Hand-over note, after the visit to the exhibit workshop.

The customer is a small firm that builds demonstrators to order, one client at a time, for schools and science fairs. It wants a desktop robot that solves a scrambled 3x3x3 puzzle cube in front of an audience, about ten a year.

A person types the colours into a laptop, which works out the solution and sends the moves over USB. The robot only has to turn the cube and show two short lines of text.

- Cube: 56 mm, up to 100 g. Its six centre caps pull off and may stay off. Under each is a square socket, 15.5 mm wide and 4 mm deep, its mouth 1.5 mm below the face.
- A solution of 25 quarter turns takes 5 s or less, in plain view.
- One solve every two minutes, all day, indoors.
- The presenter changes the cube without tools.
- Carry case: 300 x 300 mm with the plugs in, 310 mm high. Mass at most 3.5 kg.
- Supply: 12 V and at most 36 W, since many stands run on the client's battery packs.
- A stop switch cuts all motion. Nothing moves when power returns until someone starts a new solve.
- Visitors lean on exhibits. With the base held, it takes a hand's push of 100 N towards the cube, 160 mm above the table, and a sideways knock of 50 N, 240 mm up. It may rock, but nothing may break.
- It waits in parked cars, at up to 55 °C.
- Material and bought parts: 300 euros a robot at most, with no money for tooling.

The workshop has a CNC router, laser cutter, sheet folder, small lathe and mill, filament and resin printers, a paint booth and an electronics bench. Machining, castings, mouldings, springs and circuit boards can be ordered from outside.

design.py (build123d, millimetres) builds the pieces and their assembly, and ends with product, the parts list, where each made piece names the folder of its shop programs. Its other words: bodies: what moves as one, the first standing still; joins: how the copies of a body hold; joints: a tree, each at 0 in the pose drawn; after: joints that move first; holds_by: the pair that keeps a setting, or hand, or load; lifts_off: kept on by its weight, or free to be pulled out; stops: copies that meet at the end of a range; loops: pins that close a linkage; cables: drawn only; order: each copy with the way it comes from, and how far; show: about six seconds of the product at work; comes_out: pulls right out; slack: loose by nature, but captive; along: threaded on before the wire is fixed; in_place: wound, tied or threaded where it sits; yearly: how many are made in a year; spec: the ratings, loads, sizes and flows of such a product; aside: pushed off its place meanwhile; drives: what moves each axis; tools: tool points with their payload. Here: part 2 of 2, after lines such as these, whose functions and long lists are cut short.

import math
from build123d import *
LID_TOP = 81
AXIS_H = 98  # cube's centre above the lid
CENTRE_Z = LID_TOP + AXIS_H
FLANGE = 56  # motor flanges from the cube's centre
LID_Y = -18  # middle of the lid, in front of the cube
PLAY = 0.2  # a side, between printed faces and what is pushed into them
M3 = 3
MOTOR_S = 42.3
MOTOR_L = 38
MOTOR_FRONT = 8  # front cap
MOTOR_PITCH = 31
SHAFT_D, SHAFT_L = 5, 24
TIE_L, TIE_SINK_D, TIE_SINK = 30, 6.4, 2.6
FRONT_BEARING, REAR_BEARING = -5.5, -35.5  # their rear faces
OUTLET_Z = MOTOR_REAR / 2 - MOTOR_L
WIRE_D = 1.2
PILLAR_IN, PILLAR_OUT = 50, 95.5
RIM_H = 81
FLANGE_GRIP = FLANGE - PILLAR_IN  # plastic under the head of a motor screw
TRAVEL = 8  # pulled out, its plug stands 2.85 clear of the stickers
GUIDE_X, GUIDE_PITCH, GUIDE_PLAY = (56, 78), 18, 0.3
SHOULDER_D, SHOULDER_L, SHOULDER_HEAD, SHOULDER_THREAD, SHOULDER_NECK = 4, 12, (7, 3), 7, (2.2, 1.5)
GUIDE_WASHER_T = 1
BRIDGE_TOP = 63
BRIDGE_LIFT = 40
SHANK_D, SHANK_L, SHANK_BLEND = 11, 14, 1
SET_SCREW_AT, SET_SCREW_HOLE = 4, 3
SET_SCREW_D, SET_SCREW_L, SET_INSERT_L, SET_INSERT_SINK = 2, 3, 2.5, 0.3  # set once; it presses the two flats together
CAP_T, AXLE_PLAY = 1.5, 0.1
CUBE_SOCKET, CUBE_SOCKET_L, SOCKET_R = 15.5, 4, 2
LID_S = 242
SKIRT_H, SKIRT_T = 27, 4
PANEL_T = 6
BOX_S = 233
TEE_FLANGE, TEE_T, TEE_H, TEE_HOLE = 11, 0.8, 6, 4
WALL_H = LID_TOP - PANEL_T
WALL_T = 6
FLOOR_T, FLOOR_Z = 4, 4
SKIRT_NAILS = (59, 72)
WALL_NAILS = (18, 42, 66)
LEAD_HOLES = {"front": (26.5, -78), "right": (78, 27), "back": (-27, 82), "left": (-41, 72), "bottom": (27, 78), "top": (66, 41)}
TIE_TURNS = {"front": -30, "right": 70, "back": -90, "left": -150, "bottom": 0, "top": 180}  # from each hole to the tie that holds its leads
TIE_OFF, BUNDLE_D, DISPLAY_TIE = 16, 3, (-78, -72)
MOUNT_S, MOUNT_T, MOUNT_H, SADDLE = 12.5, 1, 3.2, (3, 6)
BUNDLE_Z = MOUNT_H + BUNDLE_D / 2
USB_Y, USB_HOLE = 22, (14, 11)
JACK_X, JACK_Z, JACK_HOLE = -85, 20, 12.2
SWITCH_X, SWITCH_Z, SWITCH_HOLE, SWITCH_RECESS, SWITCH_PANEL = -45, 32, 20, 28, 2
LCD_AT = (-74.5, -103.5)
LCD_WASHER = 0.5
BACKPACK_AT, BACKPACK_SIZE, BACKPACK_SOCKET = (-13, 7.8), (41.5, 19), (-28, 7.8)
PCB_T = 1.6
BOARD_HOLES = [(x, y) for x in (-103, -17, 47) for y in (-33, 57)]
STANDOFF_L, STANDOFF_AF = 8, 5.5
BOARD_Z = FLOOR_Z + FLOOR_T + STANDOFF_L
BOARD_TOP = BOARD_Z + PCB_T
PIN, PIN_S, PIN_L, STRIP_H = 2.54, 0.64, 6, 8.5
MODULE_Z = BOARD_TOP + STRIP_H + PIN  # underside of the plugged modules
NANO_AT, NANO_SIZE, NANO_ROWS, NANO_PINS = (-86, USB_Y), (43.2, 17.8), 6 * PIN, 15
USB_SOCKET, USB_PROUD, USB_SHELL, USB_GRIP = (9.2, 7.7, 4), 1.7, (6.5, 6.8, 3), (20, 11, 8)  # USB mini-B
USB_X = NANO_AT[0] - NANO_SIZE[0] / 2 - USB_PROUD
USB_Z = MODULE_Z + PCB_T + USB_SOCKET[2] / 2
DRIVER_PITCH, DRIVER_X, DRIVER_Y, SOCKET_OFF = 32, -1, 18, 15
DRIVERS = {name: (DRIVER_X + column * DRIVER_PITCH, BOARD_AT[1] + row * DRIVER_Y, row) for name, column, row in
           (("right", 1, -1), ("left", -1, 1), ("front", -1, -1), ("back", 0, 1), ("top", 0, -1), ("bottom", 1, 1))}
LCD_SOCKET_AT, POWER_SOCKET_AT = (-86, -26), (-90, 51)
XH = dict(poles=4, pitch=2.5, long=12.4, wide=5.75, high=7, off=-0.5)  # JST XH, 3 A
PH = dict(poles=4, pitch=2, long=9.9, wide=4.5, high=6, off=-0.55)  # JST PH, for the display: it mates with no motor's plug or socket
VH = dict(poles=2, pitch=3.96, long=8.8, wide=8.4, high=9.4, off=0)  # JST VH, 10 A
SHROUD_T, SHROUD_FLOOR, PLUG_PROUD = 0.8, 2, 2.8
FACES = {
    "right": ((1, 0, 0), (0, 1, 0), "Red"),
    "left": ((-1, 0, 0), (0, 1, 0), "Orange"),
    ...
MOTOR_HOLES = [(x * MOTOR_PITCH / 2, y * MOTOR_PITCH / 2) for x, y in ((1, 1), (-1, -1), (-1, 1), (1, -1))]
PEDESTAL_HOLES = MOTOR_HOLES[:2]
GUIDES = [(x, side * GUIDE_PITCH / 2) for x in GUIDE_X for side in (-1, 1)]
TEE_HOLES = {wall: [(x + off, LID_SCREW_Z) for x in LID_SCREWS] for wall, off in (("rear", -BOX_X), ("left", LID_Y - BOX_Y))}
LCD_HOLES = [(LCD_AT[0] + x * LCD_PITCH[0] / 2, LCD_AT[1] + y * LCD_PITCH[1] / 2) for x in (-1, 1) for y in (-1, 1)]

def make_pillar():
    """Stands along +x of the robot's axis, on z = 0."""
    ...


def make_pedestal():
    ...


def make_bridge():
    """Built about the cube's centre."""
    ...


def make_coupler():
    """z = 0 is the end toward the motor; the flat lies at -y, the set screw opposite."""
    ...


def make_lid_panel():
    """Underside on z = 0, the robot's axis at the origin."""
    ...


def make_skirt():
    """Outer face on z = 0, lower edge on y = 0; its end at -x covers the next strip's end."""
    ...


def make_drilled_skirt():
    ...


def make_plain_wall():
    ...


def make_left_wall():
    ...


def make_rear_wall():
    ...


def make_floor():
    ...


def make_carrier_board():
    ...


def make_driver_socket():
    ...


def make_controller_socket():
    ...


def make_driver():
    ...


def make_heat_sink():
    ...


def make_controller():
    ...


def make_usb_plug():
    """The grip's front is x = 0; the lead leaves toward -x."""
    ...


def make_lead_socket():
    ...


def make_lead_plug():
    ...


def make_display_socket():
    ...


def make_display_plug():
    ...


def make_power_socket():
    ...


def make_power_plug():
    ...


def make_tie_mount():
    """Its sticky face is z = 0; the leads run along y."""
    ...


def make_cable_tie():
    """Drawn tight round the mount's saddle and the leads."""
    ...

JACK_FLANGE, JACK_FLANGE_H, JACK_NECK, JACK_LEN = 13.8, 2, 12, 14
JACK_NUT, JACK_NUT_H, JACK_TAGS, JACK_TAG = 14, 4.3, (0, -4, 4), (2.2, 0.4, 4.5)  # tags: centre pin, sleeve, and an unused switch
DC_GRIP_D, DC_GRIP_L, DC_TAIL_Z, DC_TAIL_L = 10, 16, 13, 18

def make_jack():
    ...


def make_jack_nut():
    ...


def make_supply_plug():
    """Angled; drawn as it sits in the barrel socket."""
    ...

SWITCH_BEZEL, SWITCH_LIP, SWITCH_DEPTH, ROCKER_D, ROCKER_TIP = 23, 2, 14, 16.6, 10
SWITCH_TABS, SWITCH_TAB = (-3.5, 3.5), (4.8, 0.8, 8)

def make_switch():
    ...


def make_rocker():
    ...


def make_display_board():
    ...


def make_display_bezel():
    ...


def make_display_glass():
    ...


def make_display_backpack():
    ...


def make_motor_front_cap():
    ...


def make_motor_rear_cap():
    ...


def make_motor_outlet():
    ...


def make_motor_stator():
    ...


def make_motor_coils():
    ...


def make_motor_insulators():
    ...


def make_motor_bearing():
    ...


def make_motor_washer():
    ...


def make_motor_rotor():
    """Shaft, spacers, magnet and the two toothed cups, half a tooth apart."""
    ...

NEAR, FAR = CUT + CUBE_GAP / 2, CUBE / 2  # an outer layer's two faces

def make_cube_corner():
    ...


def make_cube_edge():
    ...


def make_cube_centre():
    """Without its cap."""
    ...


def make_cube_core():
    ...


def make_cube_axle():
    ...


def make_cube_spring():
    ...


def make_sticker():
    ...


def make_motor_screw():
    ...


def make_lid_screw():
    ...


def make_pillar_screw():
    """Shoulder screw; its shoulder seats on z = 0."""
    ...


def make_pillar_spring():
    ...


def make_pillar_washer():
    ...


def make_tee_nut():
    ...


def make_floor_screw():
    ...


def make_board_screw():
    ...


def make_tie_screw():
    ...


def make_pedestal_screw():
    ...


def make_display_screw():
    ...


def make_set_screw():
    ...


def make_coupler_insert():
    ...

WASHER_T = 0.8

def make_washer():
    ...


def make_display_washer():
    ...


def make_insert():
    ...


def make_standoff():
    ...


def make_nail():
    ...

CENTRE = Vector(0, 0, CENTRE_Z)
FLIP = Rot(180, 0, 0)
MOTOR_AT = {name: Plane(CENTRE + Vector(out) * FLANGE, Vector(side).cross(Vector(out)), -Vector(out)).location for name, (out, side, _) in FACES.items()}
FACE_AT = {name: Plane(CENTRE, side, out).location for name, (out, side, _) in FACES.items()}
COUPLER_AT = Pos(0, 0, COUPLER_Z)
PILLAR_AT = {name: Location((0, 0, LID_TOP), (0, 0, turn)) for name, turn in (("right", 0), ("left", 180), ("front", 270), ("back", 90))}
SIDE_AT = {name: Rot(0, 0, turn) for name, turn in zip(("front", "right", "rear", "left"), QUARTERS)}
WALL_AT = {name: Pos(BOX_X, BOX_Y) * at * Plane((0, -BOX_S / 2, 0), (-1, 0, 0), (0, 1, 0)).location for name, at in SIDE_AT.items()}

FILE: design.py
SKIRT_AT = {name: Pos(0, LID_Y) * at * Plane((0, -LID_S / 2, LID_TOP - SKIRT_H), (-1, 0, 0), (0, 1, 0)).location for name, at in SIDE_AT.items()}
TEE_AT = [WALL_AT[name] * Pos(x, z, WALL_T) for name, holes in TEE_HOLES.items() for x, z in holes]
LID_SCREW_AT = [at * Pos(0, 0, -WALL_T - SKIRT_T) * FLIP for at in TEE_AT]
GUIDE_AT = [at * Pos(x, y) * FLIP for at in PILLAR_AT.values() for x, y in GUIDES]
LCD_PLACE = Pos(*LCD_AT, WALL_H - LCD_WASHER)
JACK_AT = WALL_AT["rear"] * Pos(JACK_X, JACK_Z) * Rot(0, 180, 0)
SWITCH_AT = WALL_AT["rear"] * Pos(SWITCH_X, SWITCH_Z) * Rot(0, 180, 0)
DRIVER_AT = {name: Location((x, y, 0), (0, 0, 90 - 90 * row)) for name, (x, y, row) in DRIVERS.items()}
SOCKET_AT = {name: at * Pos(0, SOCKET_OFF, BOARD_TOP) for name, at in DRIVER_AT.items()}
SOCKET_AT["display"] = Pos(*LCD_SOCKET_AT, BOARD_TOP)
SOCKET_AT["backpack"] = LCD_PLACE * Location((*BACKPACK_SOCKET, -2 * PCB_T - PIN), (180, 0, 90))
POWER_AT = Pos(*POWER_SOCKET_AT, BOARD_TOP)
TIE_AT = {name: Location((*LEAD_HOLES[name], WALL_H), (0, 0, TIE_TURNS[name] + 90)) * FLIP * Pos(0, TIE_OFF) for name in FACES}
TIE_AT["display"] = Location((*DISPLAY_TIE, WALL_H), (0, 0, 90)) * FLIP

# The cube's loose pieces, each named by the faces that it shows
CORNERS = [(a, b, c) for a in ("top", "bottom") for b in ("front", "back") for c in ("right", "left")]
EDGES = [(a, b) for a in ("top", "bottom") for b in ("front", "back", "right", "left")] + [(a, b) for a in ("front", "back") for b in ("right", "left")]
STICKERS = {face: [cubie for cubie in CORNERS + EDGES if face in cubie] for face in FACES}


def way_out(cubie):
    return sum((Vector(FACES[face][0]) for face in cubie), Vector())


def cubie_at(cubie):
    x, y = (Vector(FACES[face][0]) for face in cubie[:2])
    if x.cross(y).dot(way_out(cubie)) < 0:
        x, y = y, x
    return Plane(CENTRE, x, x.cross(y)).location


def stickers_at(face):
    out, side = Vector(FACES[face][0]), FACES[face][1]
    return [Plane(CENTRE + out * FAR + (way_out(cubie) - out) * (NEAR + FAR) / 2, side, out).location for cubie in STICKERS[face]]


def spot(place, x=0, y=0, z=0):
    """A point of a placed piece, in the product's coordinates."""
    return (place * Pos(x, y, z)).position


def way(place, x=0, y=0, z=0):
    return spot(place, x, y, z) - place.position


if __name__ == "__main__":
    pillar, coupler, coupler_insert, skirt, plain_wall, nail = make_pillar(), make_coupler(), make_coupler_insert(), make_skirt(), make_plain_wall(), make_nail()
    front_cap, rear_cap, outlet, stator, coils = make_motor_front_cap(), make_motor_rear_cap(), make_motor_outlet(), make_motor_stator(), make_motor_coils()
    insulators, bearing, wave, rotor, tie = make_motor_insulators(), make_motor_bearing(), make_motor_washer(), make_motor_rotor(), make_tie_screw()
    corner, edge, centre, axle, spring, sticker = make_cube_corner(), make_cube_edge(), make_cube_centre(), make_cube_axle(), make_cube_spring(), make_sticker()
    motor_screw, set_screw, pillar_screw, pedestal_screw, insert, washer = make_motor_screw(), make_set_screw(), make_pillar_screw(), make_pedestal_screw(), make_insert(), make_washer()
    standoff, floor_screw, board_screw, display_screw, display_washer = make_standoff(), make_floor_screw(), make_board_screw(), make_display_screw(), make_display_washer()
    driver_socket, driver, heat_sink, lead_socket, lead_plug = make_driver_socket(), make_driver(), make_heat_sink(), make_lead_socket(), make_lead_plug()
    tie_mount, cable_tie, display_socket, display_plug = make_tie_mount(), make_cable_tie(), make_display_socket(), make_display_plug()
    pillar_washer, pillar_spring, drilled_skirt, tee_nut, lid_screw = make_pillar_washer(), make_pillar_spring(), make_drilled_skirt(), make_tee_nut(), make_lid_screw()
    motors, under_lid = list(MOTOR_AT.values()), WALL_H - WASHER_T
    # The bottom motor keeps two of its tie screws; the pedestal screws take the place of the others
    ties = [MOTOR_AT[name] * Pos(x, y, TIE_SINK - MOTOR_L) * FLIP for name in FACES for x, y in MOTOR_HOLES if name != "bottom" or x * y < 0]
    assembly = Compound(children=[
        Pos(0, 0, FLOOR_Z) * make_floor(),  # Floor-1
        *[WALL_AT[name] * plain_wall for name in ("front", "right")],  # Plain wall
        WALL_AT["rear"] * make_rear_wall(),  # Rear wall-1
        WALL_AT["left"] * make_left_wall(),  # Left wall-1
        *[at * Pos((BOX_S - WALL_T) / 2, z) * FLIP * nail for at in WALL_AT.values() for z in WALL_NAILS],  # Wall nail
        Pos(0, 0, WALL_H) * make_lid_panel(),  # Lid panel-1
        *[SKIRT_AT[name] * skirt for name in ("front", "right")],  # Skirt
        *[SKIRT_AT[name] * drilled_skirt for name in ("rear", "left")],  # Drilled skirt
        *[at * tee_nut for at in TEE_AT],  # Tee nut
        *[at * washer for at in LID_SCREW_AT],  # Lid washer
        *[at * Pos(0, 0, WASHER_T) * lid_screw for at in LID_SCREW_AT],  # Lid screw
        *[at * Pos((SKIRT_T - LID_S) / 2, z - LID_TOP + SKIRT_H) * FLIP * nail for at in SKIRT_AT.values() for z in SKIRT_NAILS],  # Skirt nail
        *[at * pillar for at in PILLAR_AT.values()],  # Pillar
        Pos(0, 0, LID_TOP) * make_pedestal(),  # Pedestal-1
        Pos(CENTRE) * make_bridge(),  # Bridge-1
        *[at * insert for at in GUIDE_AT],  # Insert
        *[at * pillar_screw for at in GUIDE_AT],  # Pillar screw
        *[at * Pos(0, 0, PANEL_T) * pillar_washer for at in GUIDE_AT],  # Pillar washer
        *[at * Pos(0, 0, PANEL_T + GUIDE_WASHER_T) * pillar_spring for at in GUIDE_AT],  # Pillar spring
        *[Pos(x, y, under_lid) * FLIP * pedestal_screw for x, y in PEDESTAL_HOLES],  # Pedestal screw
        *[Pos(x, y, under_lid) * washer for x, y in PEDESTAL_HOLES],  # Pedestal washer
        *[at * Location((FLANGE - FLANGE_GRIP, y * MOTOR_PITCH / 2, AXIS_H + MOTOR_PITCH / 2), (0, -90, 0)) * motor_screw for at in PILLAR_AT.values() for y in (-1, 1)],  # Motor screw
        *[MOTOR_AT["top"] * Pos(x, y, FLANGE_GRIP) * motor_screw for x, y in MOTOR_HOLES],  # Motor screw
        *[at * front_cap for at in motors],  # Motor front cap
        *[at * stator for at in motors],  # Motor stator
        *[at * coils for at in motors],  # Motor coils
        *[at * insulators for at in motors],  # Motor insulators
        *[at * rear_cap for at in motors],  # Motor rear cap
        *[at * outlet for at in motors],  # Motor outlet
        *[at * Pos(0, 0, z) * bearing for at in motors for z in (FRONT_BEARING, REAR_BEARING)],  # Motor bearing
        *[at * Pos(0, 0, REAR_BEARING) * wave for at in motors],  # Motor washer
        *[at * tie for at in ties],  # Motor tie screw
        *[at * rotor for at in motors],  # Motor rotor
        *[at * COUPLER_AT * coupler for at in motors],  # Coupler
        *[at * COUPLER_AT * Location((0, SHANK_D / 2 - SET_INSERT_SINK, SET_SCREW_AT), (-90, 0, 0)) * coupler_insert for at in motors],  # Coupler insert
        *[at * COUPLER_AT * Location((0, SHAFT_D / 2 + SET_SCREW_L, SET_SCREW_AT), (-90, 0, 0)) * set_screw for at in motors],  # Set screw
        Pos(CENTRE) * make_cube_core(),  # Cube core-1
        *[at * centre for at in FACE_AT.values()],  # Cube centre
        *[at * axle for at in FACE_AT.values()],  # Cube axle
        *[at * spring for at in FACE_AT.values()],  # Cube spring
        *[cubie_at(cubie) * corner for cubie in CORNERS],  # Cube corner
        *[cubie_at(cubie) * edge for cubie in EDGES],  # Cube edge
        *[at * sticker for at in stickers_at("right")],  # Red sticker
        *[at * sticker for at in stickers_at("left")],  # Orange sticker
        *[at * sticker for at in stickers_at("front")],  # Blue sticker
        *[at * sticker for at in stickers_at("back")],  # Green sticker
        *[at * sticker for at in stickers_at("top")],  # Yellow sticker
        *[at * sticker for at in stickers_at("bottom")],  # White sticker
        LCD_PLACE * make_display_board(),  # Display board-1
        LCD_PLACE * make_display_bezel(),  # Display bezel-1
        LCD_PLACE * make_display_glass(),  # Display glass-1
        LCD_PLACE * make_display_backpack(),  # Display backpack-1
        SOCKET_AT["backpack"] * display_socket,  # Display socket-1
        *[Pos(x, y, WALL_H - LCD_WASHER) * display_washer for x, y in LCD_HOLES],  # Display washer
        *[Pos(x, y, WALL_H - LCD_WASHER - PCB_T) * FLIP * display_screw for x, y in LCD_HOLES],  # Display screw
        *[at * tie_mount for at in TIE_AT.values()],  # Tie mount
        *[at * cable_tie for at in TIE_AT.values()],  # Cable tie
        *[Pos(x, y, FLOOR_Z + FLOOR_T) * standoff for x, y in BOARD_HOLES],  # Standoff
        *[Pos(x, y, FLOOR_Z - WASHER_T) * washer for x, y in BOARD_HOLES],  # Floor washer
        *[Pos(x, y, FLOOR_Z - WASHER_T) * FLIP * floor_screw for x, y in BOARD_HOLES],  # Floor screw
        Pos(0, 0, BOARD_Z) * make_carrier_board(),  # Carrier board-1
        *[Pos(x, y, BOARD_TOP) * board_screw for x, y in BOARD_HOLES],  # Board screw
        Pos(*NANO_AT, BOARD_TOP) * make_controller_socket(),  # Controller socket-1
        Pos(*NANO_AT, MODULE_Z) * make_controller(),  # Controller-1
        *[at * Pos(0, 0, BOARD_TOP) * driver_socket for at in DRIVER_AT.values()],  # Driver socket
        *[at * Pos(0, 0, MODULE_Z) * driver for at in DRIVER_AT.values()],  # Driver
        *[at * Pos(0, 0, MODULE_Z + PCB_T + 1) * heat_sink for at in DRIVER_AT.values()],  # Heat sink
        *[SOCKET_AT[name] * lead_socket for name in FACES],  # Lead socket
        *[SOCKET_AT[name] * lead_plug for name in FACES],  # Lead plug
        SOCKET_AT["display"] * display_socket,  # Display header-1
        *[SOCKET_AT[name] * display_plug for name in ("display", "backpack")],  # Display plug
        POWER_AT * make_power_socket(),  # Power socket-1
        POWER_AT * make_power_plug(),  # Power plug-1
        JACK_AT * make_jack(),  # Jack-1
        JACK_AT * Pos(0, 0, -WALL_T) * make_jack_nut(),  # Jack nut-1
        JACK_AT * make_supply_plug(),  # Supply plug-1
        SWITCH_AT * make_switch(),  # Stop switch-1
        SWITCH_AT * make_rocker(),  # Stop rocker-1
        Pos(USB_X, USB_Y, USB_Z) * make_usb_plug(),  # USB plug-1
    ])

# ---------------------------------------------------------------- leads

MOTOR_COLOURS = ("black", "green", "red", "blue")  # coil A, coil B
DISPLAY_COLOURS = ("black", "red", "yellow", "green")  # ground, 5 V, data, clock
WIRE_PITCH = 1.3
CARRIER = {**{name: f"{name} pillar" for name in PILLAR_AT}, "top": "bridge", "bottom": "frame"}  # the body that carries each motor


def plug_top(socket, kind, above=0):
    return spot(socket, z=kind["high"] + PLUG_PROUD + above)


def headings(points, first, last):
    turns = [((b - a).normalized() + (c - b).normalized()).normalized() for a, b, c in zip(points, points[1:], points[2:])]
    return [Vector(first), *turns, Vector(last)]


def cable(d, finish, points, first, last, ways=None, bodies=()):
    points, bodies = [Vector(p) for p in points], [*bodies, *["frame"] * len(points)]
    return {"d": d, "finish": finish, "through": [[body, tuple(p), tuple(w)] for body, p, w in zip(bodies, points, ways or headings(points, first, last))]}


def four_leads(colours, points, ways, across, pitch, gathered, tied, socket, kind, bodies=()):
    """Four leads that start side by side, run as a bundle from the point gathered, and twist after the point tied so that the first one reaches pole 1."""
    points, ways = [*points, plug_top(socket, kind)], [*ways, way(socket, z=-1)]
    ways, sides = [w.normalized() for w in ways], [across]
    for before, w in zip(ways, ways[1:]):
        across = across - (before + w) * (across.dot(w) / (1 + before.dot(w)))
        sides.append(across)
    poles = way(socket, x=1)
    twist = math.atan2(across.cross(poles).dot(ways[-1]), across.dot(poles))
    leads = [[] for _ in colours]
    for k, (p, w, side) in enumerate(zip(points, ways, sides)):
        turn = twist * min(max(k - tied, 0) / (len(points) - 2 - tied), 1)
        side = side * math.cos(turn) + w.cross(side) * math.sin(turn)
        step = pitch if k == 0 else kind["pitch"] if k == len(points) - 1 else WIRE_PITCH
        for lead, flat, (u, v) in zip(leads, (-1.5, -0.5, 0.5, 1.5), ((-1, 0), (0, 1), (0, -1), (1, 0))):
            bundled = gathered <= k < len(points) - 1
            lead.append(p + ((side * u + w.cross(side) * v) * (BUNDLE_D - WIRE_D) / 2 if bundled else side * flat * step))
    return [cable(WIRE_D, f"{colour} plastic", lead, None, None, ways, bodies) for lead, colour in zip(leads, colours)]


# Each motor's leads: their way above the lid, then their slack inside the box, which lets the lid lie on its rear edge behind the box.
# The top motor's leads have a loop behind the right pillar, so that the bridge lifts off with them
ROUTES = {
    "front": ([(29, -88, 172), (31, -86, 152), (30, -82, 118)], [(66, -101, 67), (62, -118, 63), (20, -120, 60), (-26, -110, 59), (-37, -64, 58), (-34, -34, 55)]),
    "right": ([(88, 29, 172), (86, 31, 152), (82, 30, 118)], [(96, 61, 67), (105, 48, 62), (102, -10, 58), (80, -55, 56), (48, -50, 56), (35, -32, 54)]),
    "back": ([(-29, 88, 172), (-31, 86, 152), (-30, 82, 118)], [(-29, 25, 66), (-32, -15, 65), (-15, -38, 64), (4, -18, 63), (1, 28, 56)]),
    "left": ([(-85, 31, 178), (-68, 36, 176), (-50, 50, 158), (-40, 66, 118)], [(-80, 42, 66), (-94, 5, 63), (-76, -16, 60), (-52, 0, 58), (-38, 31, 55)]),
    "top": ([(5, 31, 267), (19, 34, 260), (26, 35, 248), (23, 35, 233), (33, 38, 214), (62, 39, 196), (73, 35, 160), (60, 32, 122), (56, 40, 96), (66, 54, 89), (77, 53, 101), (70, 44, 106)],
            [(25, 14, 66), (27, -30, 65), (32, -72, 63), (14, -88, 58), (0, -66, 57), (-1, -35, 55)]),
    "bottom": ([(4, 31, 92), (16, 38, 102), (28, 48, 106), (29, 66, 103)], [(72, 76, 64), (88, 54, 55), (82, 10, 52), (60, -6, 52), (40, 8, 54), (33, 32, 54)]),
}


def motor_leads(name):
    above, slack = ROUTES[name]
    at, hole, tie, socket = MOTOR_AT[name], LEAD_HOLES[name], TIE_AT[name], SOCKET_AT[name]
    points = [Vector(p) for p in (spot(at, 0, -MOTOR_S / 2, OUTLET_Z), *above, (*hole, LID_TOP + 3), (*hole, WALL_H + 2),
                                  spot(tie, 0, -TIE_OFF / 2, BUNDLE_Z + 0.5), spot(tie, 0, 0, BUNDLE_Z), spot(tie, 0, MOUNT_S / 2, BUNDLE_Z), *slack, plug_top(socket, XH, 16))]
    ways, k = headings(points, way(at, y=-1), way(socket, z=-1)), len(above) + 1
    ways[k:k + 5] = [Vector(0, 0, -1)] * 2 + [way(tie, y=1)] * 3
    return four_leads(MOTOR_COLOURS, points, ways, way(at, x=1), WIRE_PITCH, k, k + 4, socket, XH, [CARRIER[name]] * (5 if name == "top" else 2))


def display_leads():
    at, tie, socket = SOCKET_AT["backpack"], TIE_AT["display"], SOCKET_AT["display"]
    points = [Vector(p) for p in (plug_top(at, PH), (-102, -87, 50), (-98, -75, 61), spot(tie, 0, -MOUNT_S / 2, BUNDLE_Z), spot(tie, 0, MOUNT_S / 2, BUNDLE_Z),
                                  (-52, -78, 62), (-46, -104, 48), (-68, -120, 36), (-95, -100, 33), (-82, -62, 46), (-85, -38, 54), plug_top(socket, PH, 16))]
    ways = headings(points, (0, 0, -1), (0, 0, -1))
    ways[3:5] = [way(tie, y=1)] * 2
    return four_leads(DISPLAY_COLOURS, points, ways, way(at, x=1), PH["pitch"], 1, 4, socket, PH)


JACK_PLUS, JACK_MINUS = (spot(JACK_AT, 0, y, -JACK_LEN - JACK_TAG[2]) for y in JACK_TAGS[:2])
SWITCH_IN, SWITCH_OUT = (spot(SWITCH_AT, 0, y, -SWITCH_DEPTH - SWITCH_TAB[2]) for y in SWITCH_TABS)
POWER_PLUS, POWER_MINUS = (spot(POWER_AT, side * VH["pitch"] / 2, 0, VH["high"] + PLUG_PROUD) for side in (1, -1))

# ---------------------------------------------------------------- the product

MOTOR = "NEMA 17 stepper motor 42 x 38, D shaft 5, 1.8 degrees, 1.5 A, 2.3 ohm, 0.4 N m"
PUZZLE = "3x3x3 puzzle cube 56 mm, white, centre caps off"
DISPLAY = "LCD module with I2C backpack 1602, 16 x 2, 80 x 36, 5 V 0.03 A, PH socket"
JACK = "panel DC jack for a 5.5 x 2.5 plug, M12 x 1 neck, 24 V 5 A"
SWITCH = "round rocker switch, hole 20, on-off, 10 A 250 V"
RED, WHITE_PAINT, CUBE_WHITE = "#cf2330 plastic", "#f1efe8 paint", "#f0eef0 plastic"
WASHER = {"bought": "large or penny washer ISO7093 M3, 9 x 0.8, zinc steel", "material": "mild steel", "finish": "zinc steel", "grams": 0.35}
NAIL = {"bought": "nail 1 x 15, lost head 1.5, steel", "material": "mild steel wire", "finish": WHITE_PAINT, "grams": 0.092}  # painted over with the box
STICKER_COLOURS = {"Red": "#c2302c", "Orange": "#ee6a1c", "Blue": "#1f3a9a", "Green": "#14704c", "Yellow": "#f6cf14", "White": "#ffffff"}
NUMBER = {name: k for k, name in enumerate(FACES, 1)}


def part(unit, material, finish, grams, **more):
    return {"bought": unit, "material": material, "finish": finish, "grams": grams, **more}


def thread(male, d, pitch, start, end):
    return {"male": male, "d": d, "pitch": pitch, "from": start, "to": end}


def copies(piece, count, first=1):
    return [f"{piece}-{k}" for k in range(first, first + count)]


def motor(name):
    k = NUMBER[name]
    return [*(f"Motor {piece}-{k}" for piece in ("front cap", "stator", "coils", "insulators", "rear cap", "outlet", "washer", "rotor")),
            *copies("Motor bearing", 2, 2 * k - 1), *copies("Motor tie screw", 2 if name == "bottom" else 4, 4 * k - 3)]


def cubie_name(cubie):
    return " ".join(cubie) + (" corner" if cubie in CORNERS else " edge")


def cubie_copies(cubie):
    own = f"Cube corner-{CORNERS.index(cubie) + 1}" if cubie in CORNERS else f"Cube edge-{EDGES.index(cubie) + 1}"
    return [own, *(f"{FACES[face][2]} sticker-{STICKERS[face].index(cubie) + 1}" for face in cubie)]


CUBE_COPIES = ["Cube core-1", *copies("Cube centre", 6), *copies("Cube axle", 6), *copies("Cube spring", 6), *(c for cubie in CORNERS + EDGES for c in cubie_copies(cubie))]
SKIRTS = {"front": "Skirt-1", "right": "Skirt-2", "rear": "Drilled skirt-1", "left": "Drilled skirt-2"}
WALLS = {"front": "Plain wall-1", "right": "Plain wall-2", "rear": "Rear wall-1", "left": "Left wall-1"}
BOARD_SOCKETS = ["Controller socket-1", "Power socket-1", "Display header-1", *copies("Driver socket", 6), *copies("Lead socket", 6)]
ABOVE, BELOW = (0, 0, 1), (0, 0, -1)


def put(names, side, travel):
    return {"put": [names] if isinstance(names, str) else names, "from": tuple(side), "travel": travel}


def coupler_steps(name):
    at, k = MOTOR_AT[name], NUMBER[name]
    return [{"group": f"{name} coupler", "steps": [{"put": [f"Coupler-{k}"]}, put(f"Coupler insert-{k}", way(at, y=1), 8)]},
            put(f"@{name} coupler", way(at, z=1), 20), put(f"Set screw-{k}", way(at, y=1), 8)]


def rotor_copies(name):
    return [f"{piece}-{NUMBER[name]}" for piece in ("Motor rotor", "Coupler", "Coupler insert", "Set screw")]


def stator_copies(name):
    return [copy for copy in motor(name) if copy not in rotor_copies(name)]


def pillar_copies(name):
    k = NUMBER[name]
    guides = [copy for piece in ("Insert", "Pillar screw", "Pillar washer", "Pillar spring") for copy in copies(piece, 4, 4 * k - 3)]
    return [f"Pillar-{k}", *guides, *copies("Motor screw", 2, 2 * k - 1), *stator_copies(name)]


def pulled_out(*names):
    return {copy: tuple(Vector(FACES[name][0]) * TRAVEL) for name in names for copy in pillar_copies(name) + rotor_copies(name)}


def pillar_steps(name):
    k = NUMBER[name]
    return [{"put": [f"Pillar-{k}"]}, put(copies("Insert", 4, 4 * k - 3), BELOW, 10), put(motor(name), ABOVE, 45),
            put(copies("Motor screw", 2, 2 * k - 1), way(MOTOR_AT[name], z=1), 12), *coupler_steps(name)]


SCRAMBLE = [(("top", "bottom"), -90), (("right", "left"), 90), (("front", "back"), -90)]  # opposite layers turn together
SOLUTION = [(faces, -turn) for faces, turn in reversed(SCRAMBLE)]
MOVE_SECONDS, MOVE_STEPS = 1, 10


def ball_angles(cubie, turned):
    """Tilt, lean and turn of an edge or corner, about the line from the cube's centre to its home."""
    a = way_out(cubie).normalized()
    u = a.cross(min((Vector(1, 0, 0), Vector(0, 1, 0), Vector(0, 0, 1)), key=lambda axis: abs(axis.dot(way_out(cubie))))).normalized()
    v = a.cross(u)
    u1, v1, a1 = (way(turned, *w) for w in (u, v, a))
    return {"tilt": math.atan2(-a1.dot(v), a1.dot(a)), "lean": math.asin(a1.dot(u)), "turn": math.atan2(-v1.dot(u), u1.dot(u))}


def turns(moves):
    """Each move in small steps: two opposite motors turn, and with each the eight pieces that lie in its layer just then."""
    angles, turned, steps = {}, dict.fromkeys(CORNERS + EDGES, Location()), []
    for faces, turn in moves:
        axes = {cubie: out for cubie, now in turned.items() for out in (way_out([face]) for face in faces) if way(now, *way_out(cubie)).dot(out) > 0.5}
        for _ in range(MOVE_STEPS):
            move = {face: angles.get(face, 0) + turn / MOVE_STEPS for face in faces}
            for cubie, out in axes.items():
                turned[cubie] = Rot(*(out * turn / MOVE_STEPS)) * turned[cubie]
                for word, angle in ball_angles(cubie, turned[cubie]).items():
                    joint = f"{cubie_name(cubie)}.{word}"
                    before = angles.get(joint, 0)
                    move[joint] = round(before + math.remainder(math.degrees(angle) - before, 360), 2)
            angles |= move
            steps.append({"move": move, "seconds": MOVE_SECONDS / MOVE_STEPS, "steady": True})
    return steps


product = {
    "name": "Six-motor Rubik's cube robot",
    "yearly": 10,
    "pieces": {
        "Pillar": {"folder": "pillar", "material": "PETG", "finish": RED},
        "Pedestal": {"folder": "pedestal", "material": "PETG", "finish": RED},
        "Bridge": {"folder": "bridge", "material": "PETG", "finish": RED},
        "Coupler": {"folder": "coupler", "material": "PETG", "finish": "white plastic"},
        "Lid panel": {"folder": "lid_panel", "material": "plywood", "finish": WHITE_PAINT},
        "Skirt": {"folder": "skirt", "material": "plywood", "finish": WHITE_PAINT},
        "Drilled skirt": {"folder": "drilled_skirt", "material": "plywood", "finish": WHITE_PAINT},
        "Plain wall": {"folder": "plain_wall", "material": "plywood", "finish": WHITE_PAINT},
        "Left wall": {"folder": "left_wall", "material": "plywood", "finish": WHITE_PAINT},
        "Rear wall": {"folder": "rear_wall", "material": "plywood", "finish": WHITE_PAINT},
        "Floor": {"folder": "floor", "material": "plywood", "finish": WHITE_PAINT},
        "Carrier board": {"folder": "carrier_board", "material": "FR4", "finish": "green"},
        "Pillar spring": {"folder": "pillar_spring", "material": "spring steel", "finish": "steel"},
        "Motor front cap": part(MOTOR, "die-cast aluminium", "aluminium", 25, threads=[
            thread(False, M3, 0.5, (x, y, 0), (x, y, -MOTOR_FRONT)) for x, y in MOTOR_HOLES]),
        "Motor rear cap": part(MOTOR, "die-cast aluminium", "aluminium", 27),
        "Motor stator": part(MOTOR, "laminated steel", "black paint", 100),
        "Motor coils": part(MOTOR, "copper", "copper", 26),
        "Motor insulators": part(MOTOR, "pbt", "white plastic", 2),
        "Motor outlet": part(MOTOR, "pa66", "black plastic", 0.1),
        "Motor bearing": part(MOTOR, "bearing steel 100Cr6", "ground steel", 4.8),
        "Motor washer": part(MOTOR, "spring steel", "blackened steel", 0.2),
        "Motor tie screw": part(MOTOR, "mild steel", "zinc steel", 1.9),
        "Motor rotor": part(MOTOR, "steel", "ground steel", 70),
        "Cube core": part(PUZZLE, "PA6", CUBE_WHITE, 2, prop=True),
        "Cube centre": part(PUZZLE, "ABS", CUBE_WHITE, 1.6, prop=True),
        "Cube axle": part(PUZZLE, "mild steel", "zinc steel", 1, prop=True),
        "Cube spring": part(PUZZLE, "spring steel", "steel", 0.15, prop=True),
        "Cube corner": part(PUZZLE, "ABS", CUBE_WHITE, 3.3, prop=True),
        "Cube edge": part(PUZZLE, "ABS", CUBE_WHITE, 2.8, prop=True),
        **{f"{name} sticker": part(PUZZLE, "PVC", f"{colour} plastic", 0.04, prop=True) for name, colour in STICKER_COLOURS.items()},
        "Display board": part(DISPLAY, "glass-filled epoxy board", "green", 8.8),
        "Display bezel": part(DISPLAY, "mild steel", "black", 8),
        "Display glass": part(DISPLAY, "glass and acrylic light guide", "#33385f plastic", 15.2),
        "Display backpack": part(DISPLAY, "epoxy board with parts", "black", 5.5),
        "Display socket": part(DISPLAY, "pa66", "white plastic", 0.5),
        "Controller": part("Arduino Nano V3 module, ATmega328P, 5 V, USB mini-B", "epoxy board with parts", "#14508c plastic", 7),
        "Controller socket": part("socket strips 1x15, 2.54 mm pitch, 8.5 mm high, 3 A, pair", "pbt, glass-filled", "black plastic", 1.3),
        "Driver": part("A4988 stepper driver module, 8 to 35 V, 2 A peak", "epoxy board with parts", "#b02020 plastic", 2.5),
        "Driver socket": part("socket strips 1x8, 2.54 mm pitch, 8.5 mm high, 3 A, pair", "pbt, glass-filled", "black plastic", 0.7),
        "Heat sink": part("self-adhesive heat sink 9 x 9 x 5", "aluminium 6063-T6", "aluminium", 0.6),
        "Lead socket": part("JST XH header B4B-XH-A, 4 poles, 3 A", "pa66", "white plastic", 0.5),
        "Lead plug": part("JST XH plug XHP-4 with crimp contacts, 3 A", "pa66", "white plastic", 0.5),
        "Display header": part("JST PH header B4B-PH-K, 4 poles, 2 A", "pa66", "white plastic", 0.3),
        "Display plug": part("JST PH plug PHR-4 with crimp contacts, 2 A", "pa66", "white plastic", 0.3),
        "Power socket": part("JST VH header B2P-VH, 2 poles, 10 A", "pa66", "white plastic", 0.8),
        "Power plug": part("JST VH plug VHR-2N with crimp contacts, 10 A", "pa66", "white plastic", 0.9),
        "Jack": part(JACK, "pa6, glass-filled", "black plastic", 2.6, threads=[thread(True, JACK_NECK, 1, (0, 0, -JACK_LEN), (0, 0, 0))]),
        "Jack nut": part(JACK, "brass, nickel-plated", "nickel", 2.1, threads=[thread(False, JACK_NECK, 1, (0, 0, -JACK_NUT_H), (0, 0, 0))]),
        "Supply plug": part("angled DC plug 5.5 x 2.5, on the lead of a 12 V 5 A mains adapter", "pvc", "black plastic", 5),
        "USB plug": part("USB mini-B plug, moulded on a 4.5 mm cable", "pvc", "#3f6fb0 plastic", 4),
        "Stop switch": part(SWITCH, "pa6", "black plastic", 4.1),
        "Stop rocker": part(SWITCH, "pc", "black plastic", 1.6),
        "Tie mount": part("self-adhesive cable tie mount 12.5 x 12.5, for a 2.5 mm tie", "pa66", "white plastic", 0.3),
        "Cable tie": part("nylon cable tie, strap 2.5 x 1, 80 N, closed round a saddle and a 3 mm bundle", "pa66", "natural white nylon", 0.3),  # a pliant strap, stiff once it is drawn tight
        "Standoff": part("brass hexagon spacer M3 x 8, tapped through", "brass", "brass", 1.4, threads=[thread(False, M3, 0.5, (0, 0, 0), (0, 0, STANDOFF_L))]),
        "Motor screw": {"bought": "ISO7380 M3x10"},  # bought with a locking patch
        "Pillar screw": part("shoulder screw 4 x 12, M3, 12.9", "alloy steel 12.9", "blackened steel", 2.3, threads=[
            thread(True, M3, 0.5, (0, 0, -SHOULDER_NECK[1]), (0, 0, -SHOULDER_THREAD))]),  # set with thread lock
        "Lid screw": {"bought": "ISO7380 M3x12"},
        "Tee nut": part("tee nut M3 x 6, four prongs, steel", "mild steel", "zinc steel", 0.8, threads=[thread(False, M3, 0.5, (0, 0, TEE_T - TEE_H), (0, 0, TEE_T))]),
        "Pedestal screw": {"bought": "ISO4762 M3x45"},  # bought with a locking patch
        "Floor screw": {"bought": "ISO7380 M3x8"},
        "Board screw": {"bought": "ISO7380 M3x5"},
        "Display screw": {"bought": "TAPPING 2.2x6.5"},
        "Display washer": {"bought": "NYLON M2.5"},
        "Set screw": {"bought": "ISO4026 M2x3"},  # bought with a locking patch
        "Coupler insert": {"bought": "INSERT M2x2.5"},
        "Insert": {"bought": "INSERT M3x6"},
        "Pillar washer": part("large or penny washer ISO7093 M4, 12 x 1, zinc steel", "mild steel", "zinc steel", 0.77),
        "Lid washer": WASHER,
        "Pedestal washer": WASHER,
        "Floor washer": WASHER,
        "Wall nail": NAIL,
        "Skirt nail": NAIL,
    },
    "bodies": {
        "frame": ["Floor-1"],
        **{f"{name} pillar": pillar_copies(name) for name in PILLAR_AT},
        "bridge": ["Bridge-1", *copies("Motor screw", 4, 9), *stator_copies("top")],
        **{f"{name} rotor": rotor_copies(name) for name in FACES},
        **{f"{name} centre": [f"Cube centre-{k}"] for name, k in NUMBER.items()},
        **{cubie_name(cubie): cubie_copies(cubie) for cubie in CORNERS + EDGES},
        "rocker": ["Stop rocker-1"],
    },

    "joins": [
        *[[wall, "Floor-1", "glue"] for wall in WALLS.values()],
        *[[wall, list(WALLS.values())[k - 1], "glue"] for k, wall in enumerate(WALLS.values())],
        *[[strip, "Lid panel-1", "glue"] for strip in SKIRTS.values()],
        *[[strip, list(SKIRTS.values())[k - 1], "glue"] for k, strip in enumerate(SKIRTS.values())],
        *[[nut, WALLS[name], "press"] for k, name in enumerate(TEE_HOLES) for nut in copies("Tee nut", 2, 2 * k + 1)],
        *[[f"Coupler-{k}", f"Motor rotor-{k}", "press"] for k in NUMBER.values()],
        # Inserts are melted in, and hold by their knurl
        *[[f"Insert-{k + 1}", f"Pillar-{k // 4 + 1}", "press"] for k in range(len(GUIDE_AT))],
        *[[f"Coupler insert-{k}", f"Coupler-{k}", "press"] for k in NUMBER.values()],
        *[[socket, "Carrier board-1", "solder"] for socket in BOARD_SOCKETS],
        # Heat sinks and tie mounts stick by their own tape
        *[[f"Heat sink-{k}", f"Driver-{k}", "glue"] for k in NUMBER.values()],
        *[[mount, "Lid panel-1", "glue"] for mount in copies("Tie mount", len(TIE_AT))],
        *[[f"Cable tie-{k + 1}", f"Tie mount-{k + 1}", "tie"] for k in range(len(TIE_AT))],
        # Modules and plugs are held by sprung contacts, and pull out by hand
        *[[f"Driver-{k}", f"Driver socket-{k}", "press"] for k in NUMBER.values()],
        *[[f"Lead plug-{k}", f"Lead socket-{k}", "press"] for k in NUMBER.values()],
        ["Display plug-1", "Display header-1", "press"],
        ["Display plug-2", "Display socket-1", "press"],
        ["Controller-1", "Controller socket-1", "press"],
        ["Power plug-1", "Power socket-1", "press"],
        ["USB plug-1", "Controller-1", "press"],
        ["Supply plug-1", "Jack-1", "press"],
        ["Stop switch-1", "Rear wall-1", "snap"],
    ],
    "joints": [
        # To change the cube, without a tool: pull the four pillars out by their feet, lift the bridge off, and lift the cube off the bottom plug
        *[{"name": f"{name} pillar", "type": "slide", "on": "frame", "moves": f"{name} pillar", "at": tuple(spot(at, sum(GUIDE_X) / 2)), "axis": FACES[name][0],
           "range": [0, TRAVEL], "holds_by": [f"Pillar washer-{4 * NUMBER[name]}", "Lid panel-1"]} for name, at in PILLAR_AT.items()],
        {"name": "bridge", "type": "slide", "on": "frame", "moves": "bridge", "at": tuple(MOTOR_AT["top"].position), "axis": ABOVE, "range": [0, BRIDGE_LIFT],
         "lifts_off": True, "comes_out": True, "after": {"right pillar": TRAVEL, "left pillar": TRAVEL}},
        *[{"name": name, "type": "hinge", "on": CARRIER[name], "moves": f"{name} rotor", "at": tuple(MOTOR_AT[name].position), "axis": out} for name, (out, _, _) in FACES.items()],
        *[{"name": f"{name} centre", "type": "hinge", "on": "frame", "moves": f"{name} centre", "at": tuple(CENTRE), "axis": out} for name, (out, _, _) in FACES.items()],
        # Edges and corners are loose but captive. None swings alone: a centre pushes its four edges round, and they the four corners
        *[{"name": cubie_name(cubie), "type": "ball", "on": "frame", "moves": cubie_name(cubie), "at": tuple(CENTRE), "axis": tuple(way_out(cubie).normalized()), "slack": True}
          for cubie in CORNERS + EDGES],
        {"name": "stop", "type": "hinge", "on": "frame", "moves": "rocker", "at": tuple(SWITCH_AT.position), "axis": tuple(way(SWITCH_AT, x=-1)),
         "range": [0, 2 * ROCKER_TIP], "holds_by": ["Stop switch-1", "Stop rocker-1"]},
    ],
    "stops": [stop for name in PILLAR_AT for stop in (
        {"joint": f"{name} pillar", "at": 0, "between": [f"Pillar-{NUMBER[name]}", "Pedestal-1"]},
        {"joint": f"{name} pillar", "at": TRAVEL, "between": [f"Pillar screw-{4 * NUMBER[name]}", "Lid panel-1"]})],
    # The square plug slides in its centre and turns it; the controller takes up the 2 degrees of play each way by overrunning two half steps
    "loops": [{"between": [f"{name} centre", f"{name} rotor"], "type": "slot", "at": tuple(spot(at, CUBE_SOCKET / 2 - PLAY, 0, FAR - CAP_T - CUBE_SOCKET_L / 2)),
               "axis": tuple(way(at, x=1)), "along": FACES[name][0]} for name, at in FACE_AT.items()],
    # Direct drives. At 1 A a phase a motor holds 0.27 N m, and half of that is counted on at 250 rpm
    "drives": [{"joint": name, "by": [f"Motor stator-{k}", f"Motor rotor-{k}"], "rated": 0.13, "peak": 0.27, "speed": 1500, "brake": False} for name, k in NUMBER.items()],
    # A quarter turn in 0.1 s takes 0.015 N m to speed up rotor and layer, and up to 0.05 N m against the cube's friction
    # The six couplers share one cube of 0.1 kg; each is listed with all of it
    "tools": [{"on": f"Coupler-{k}", "at": tuple(CENTRE + Vector(FACES[name][0]) * FAR), "payload_kg": 0.1} for name, k in NUMBER.items()],
    # 12 V, 5 A: mains adapter, supply plug, jack, stop switch, power plug, then a quick 2 A fuse for each row of three drivers (1.4 A a row).
    #   Such a fuse opens at 4.2 A, which the adapter gives. The stop switch cuts this rail, and with it every motor.
    # 5 V, 0.1 A: the controller's regulator, behind a 0.25 A fuse, or USB; feeds the drivers' logic and the display. One ground for both rails.
    # Motors: each has its A4988, set to 1 A a phase and half steps, and four 24 AWG leads to a 3 A XH plug beside that driver.
    #   Step and direction come from D2 to D13. A0 enables the drivers only while the cube is being turned, so the motors stay cool.
    #   Steps are counted from layers that were jogged square at power-up.
    # Stop: A6 and A7 read the two rows' 12 V through dividers. Under 10 V the controller disables the drivers and drops the sequence;
    #   when the rail returns nothing moves until the layers are jogged square and a new solve is started.
    # Display: four leads to the PH plug beside the controller (ground, 5 V, data on A4, clock on A5).
    # There are no brakes, encoders, sensors or fans.
    "cables": [
        *[lead for name in FACES for lead in motor_leads(name)],
        *display_leads(),
        # Soldered and sleeved at the jack and the switch
        cable(1.8, "red plastic", [JACK_PLUS, (-76, 69, 23), (-56, 66, 26), SWITCH_IN], (0, -1, 0), (0, 1, 0)),
        cable(1.8, "red plastic", [SWITCH_OUT, (-52, 62, 42), (-77, 53, 46), POWER_PLUS], (0, -1, 0), BELOW),
        cable(1.8, "black plastic", [JACK_MINUS, (-92, 69, 23), (-100, 63, 38), (-97, 54, 44), POWER_MINUS], (0, -1, 0), BELOW),
        # These two go on to the computer and the mains adapter
        cable(4.5, "#3f6fb0 plastic", [(USB_X - USB_GRIP[0], USB_Y, USB_Z), (-162, 18, 26), (-217, 5, 14), (-300, -22, 2.3)], (-1, 0, 0), (-0.9, -0.44, 0)),
        cable(2.6, "black plastic", [spot(JACK_AT, DC_TAIL_L, 0, DC_TAIL_Z), (-135, 113, 16), (-192, 124, 11), (-246, 152, 3), (-300, 151, 1.3)], (-1, 0, 0), (-1, 0, 0)),
    ],
    "order": [
        {"put": ["Floor-1"]},
        *[put(wall, way(WALL_AT[name], z=-1), 20) for name, wall in WALLS.items()],
        *[put(copies("Wall nail", 3, 3 * k + 1), way(at, z=-1), 20) for k, at in enumerate(WALL_AT.values())],
        *[put(copies("Tee nut", 2, 2 * k + 1), way(WALL_AT[name], z=1), 10) for k, name in enumerate(TEE_HOLES)],
        put(["Jack-1"], (0, 1, 0), 25),
        put(["Jack nut-1"], (0, -1, 0), 15),
        put(["Stop switch-1", "Stop rocker-1"], (0, 1, 0), 30),
        put(copies("Standoff", 6), ABOVE, 80),
        put(copies("Floor washer", 6), BELOW, 10),
        put(copies("Floor screw", 6), BELOW, 15),
        {"group": "electronics", "steps": [
            {"put": ["Carrier board-1"]},
            put(BOARD_SOCKETS, ABOVE, 15),
            put(["Controller-1", *copies("Driver", 6)], ABOVE, 15),
            put(copies("Heat sink", 6), ABOVE, 10)]},
        put("@electronics", ABOVE, 70),
        put(copies("Board screw", 6), ABOVE, 15),
        # The motors come with their plugs on; these pass the lid's slots, and go in while the lid lies on its rear edge behind the box
        put(["Power plug-1", "Display plug-1", *copies("Lead plug", 6)], ABOVE, 15),
        {"group": "lid", "steps": [
            {"put": ["Lid panel-1"]},
            *[put(strip, way(SKIRT_AT[name], z=-1), 10) for name, strip in SKIRTS.items()],
            *[put(copies("Skirt nail", 2, 2 * k + 1), way(at, z=-1), 20) for k, at in enumerate(SKIRT_AT.values())],
            put(copies("Display washer", 4), BELOW, 30),
            put([f"Display {piece}-1" for piece in ("board", "bezel", "glass", "backpack", "socket")], BELOW, 35),
            put(copies("Display screw", 4), BELOW, 15),
            put("Display plug-2", BELOW, 15),
            put("Pedestal-1", ABOVE, 10),
            # A coupler is pressed on with the shaft's rear end supported through the cap's eye; the pedestal covers the bottom motor's, so its coupler goes on first
            {"group": "bottom motor", "steps": [{"put": motor("bottom")}, *coupler_steps("bottom")]},
            put("@bottom motor", ABOVE, 20),
            put(copies("Pedestal washer", 2), BELOW, 10),
            put(copies("Pedestal screw", 2), BELOW, 50),
            *[step for name in PILLAR_AT for step in ({"group": f"{name} pillar", "steps": pillar_steps(name)}, put(f"@{name} pillar", FACES[name][0], 35))],
            put(copies("Pillar washer", 16), BELOW, 10),
            put(copies("Pillar spring", 16), BELOW, 10),
            put(copies("Pillar screw", 16), BELOW, 25),
            {**put(CUBE_COPIES, ABOVE, 60), "aside": pulled_out(*PILLAR_AT)},
            {"group": "bridge", "steps": [{"put": ["Bridge-1"]}, put(motor("top"), ABOVE, 40), put(copies("Motor screw", 4, 9), BELOW, 15), *coupler_steps("top")]},
            {**put("@bridge", ABOVE, BRIDGE_LIFT), "aside": pulled_out("right", "left")},
            put(copies("Tie mount", len(TIE_AT)), BELOW, 25),
            {"put": copies("Cable tie", len(TIE_AT)), "in_place": "tied"}]},
        put("@lid", ABOVE, 40),
        *[put(copies(piece, 2, 2 * k + 1), way(WALL_AT[name], z=-1), 20) for piece in ("Lid washer", "Lid screw") for k, name in enumerate(TEE_HOLES)],
        put("USB plug-1", (-1, 0, 0), 30),
        put("Supply plug-1", (0, 1, 0), 15),
    ],
    "show": turns(SCRAMBLE + SOLUTION),
    "spec": {
        "size": [LID_S, None, CENTRE_Z + FLANGE + MOTOR_L],
        "grams": 2800,
        "volts": 12,
        "watts": 36,
        "loads": [  # a hand's push on a pillar, a knock on the bridge both ways, and a jammed layer
            {"on": "Pillar-3", "newtons": 100, "way": (0, 1, 0), "at": (0, -PILLAR_OUT, LID_TOP + RIM_H)},
            *[{"on": "Bridge-1", "newtons": 50, "way": push, "at": (0, 0, CENTRE_Z + BRIDGE_TOP)} for push in ((1, 0, 0), (0, 1, 0))],
            {"joint": "right", "newton_metres": 0.27},
        ],
        "mates": [["Bridge-1", "NEMA 17"]],
    },
}
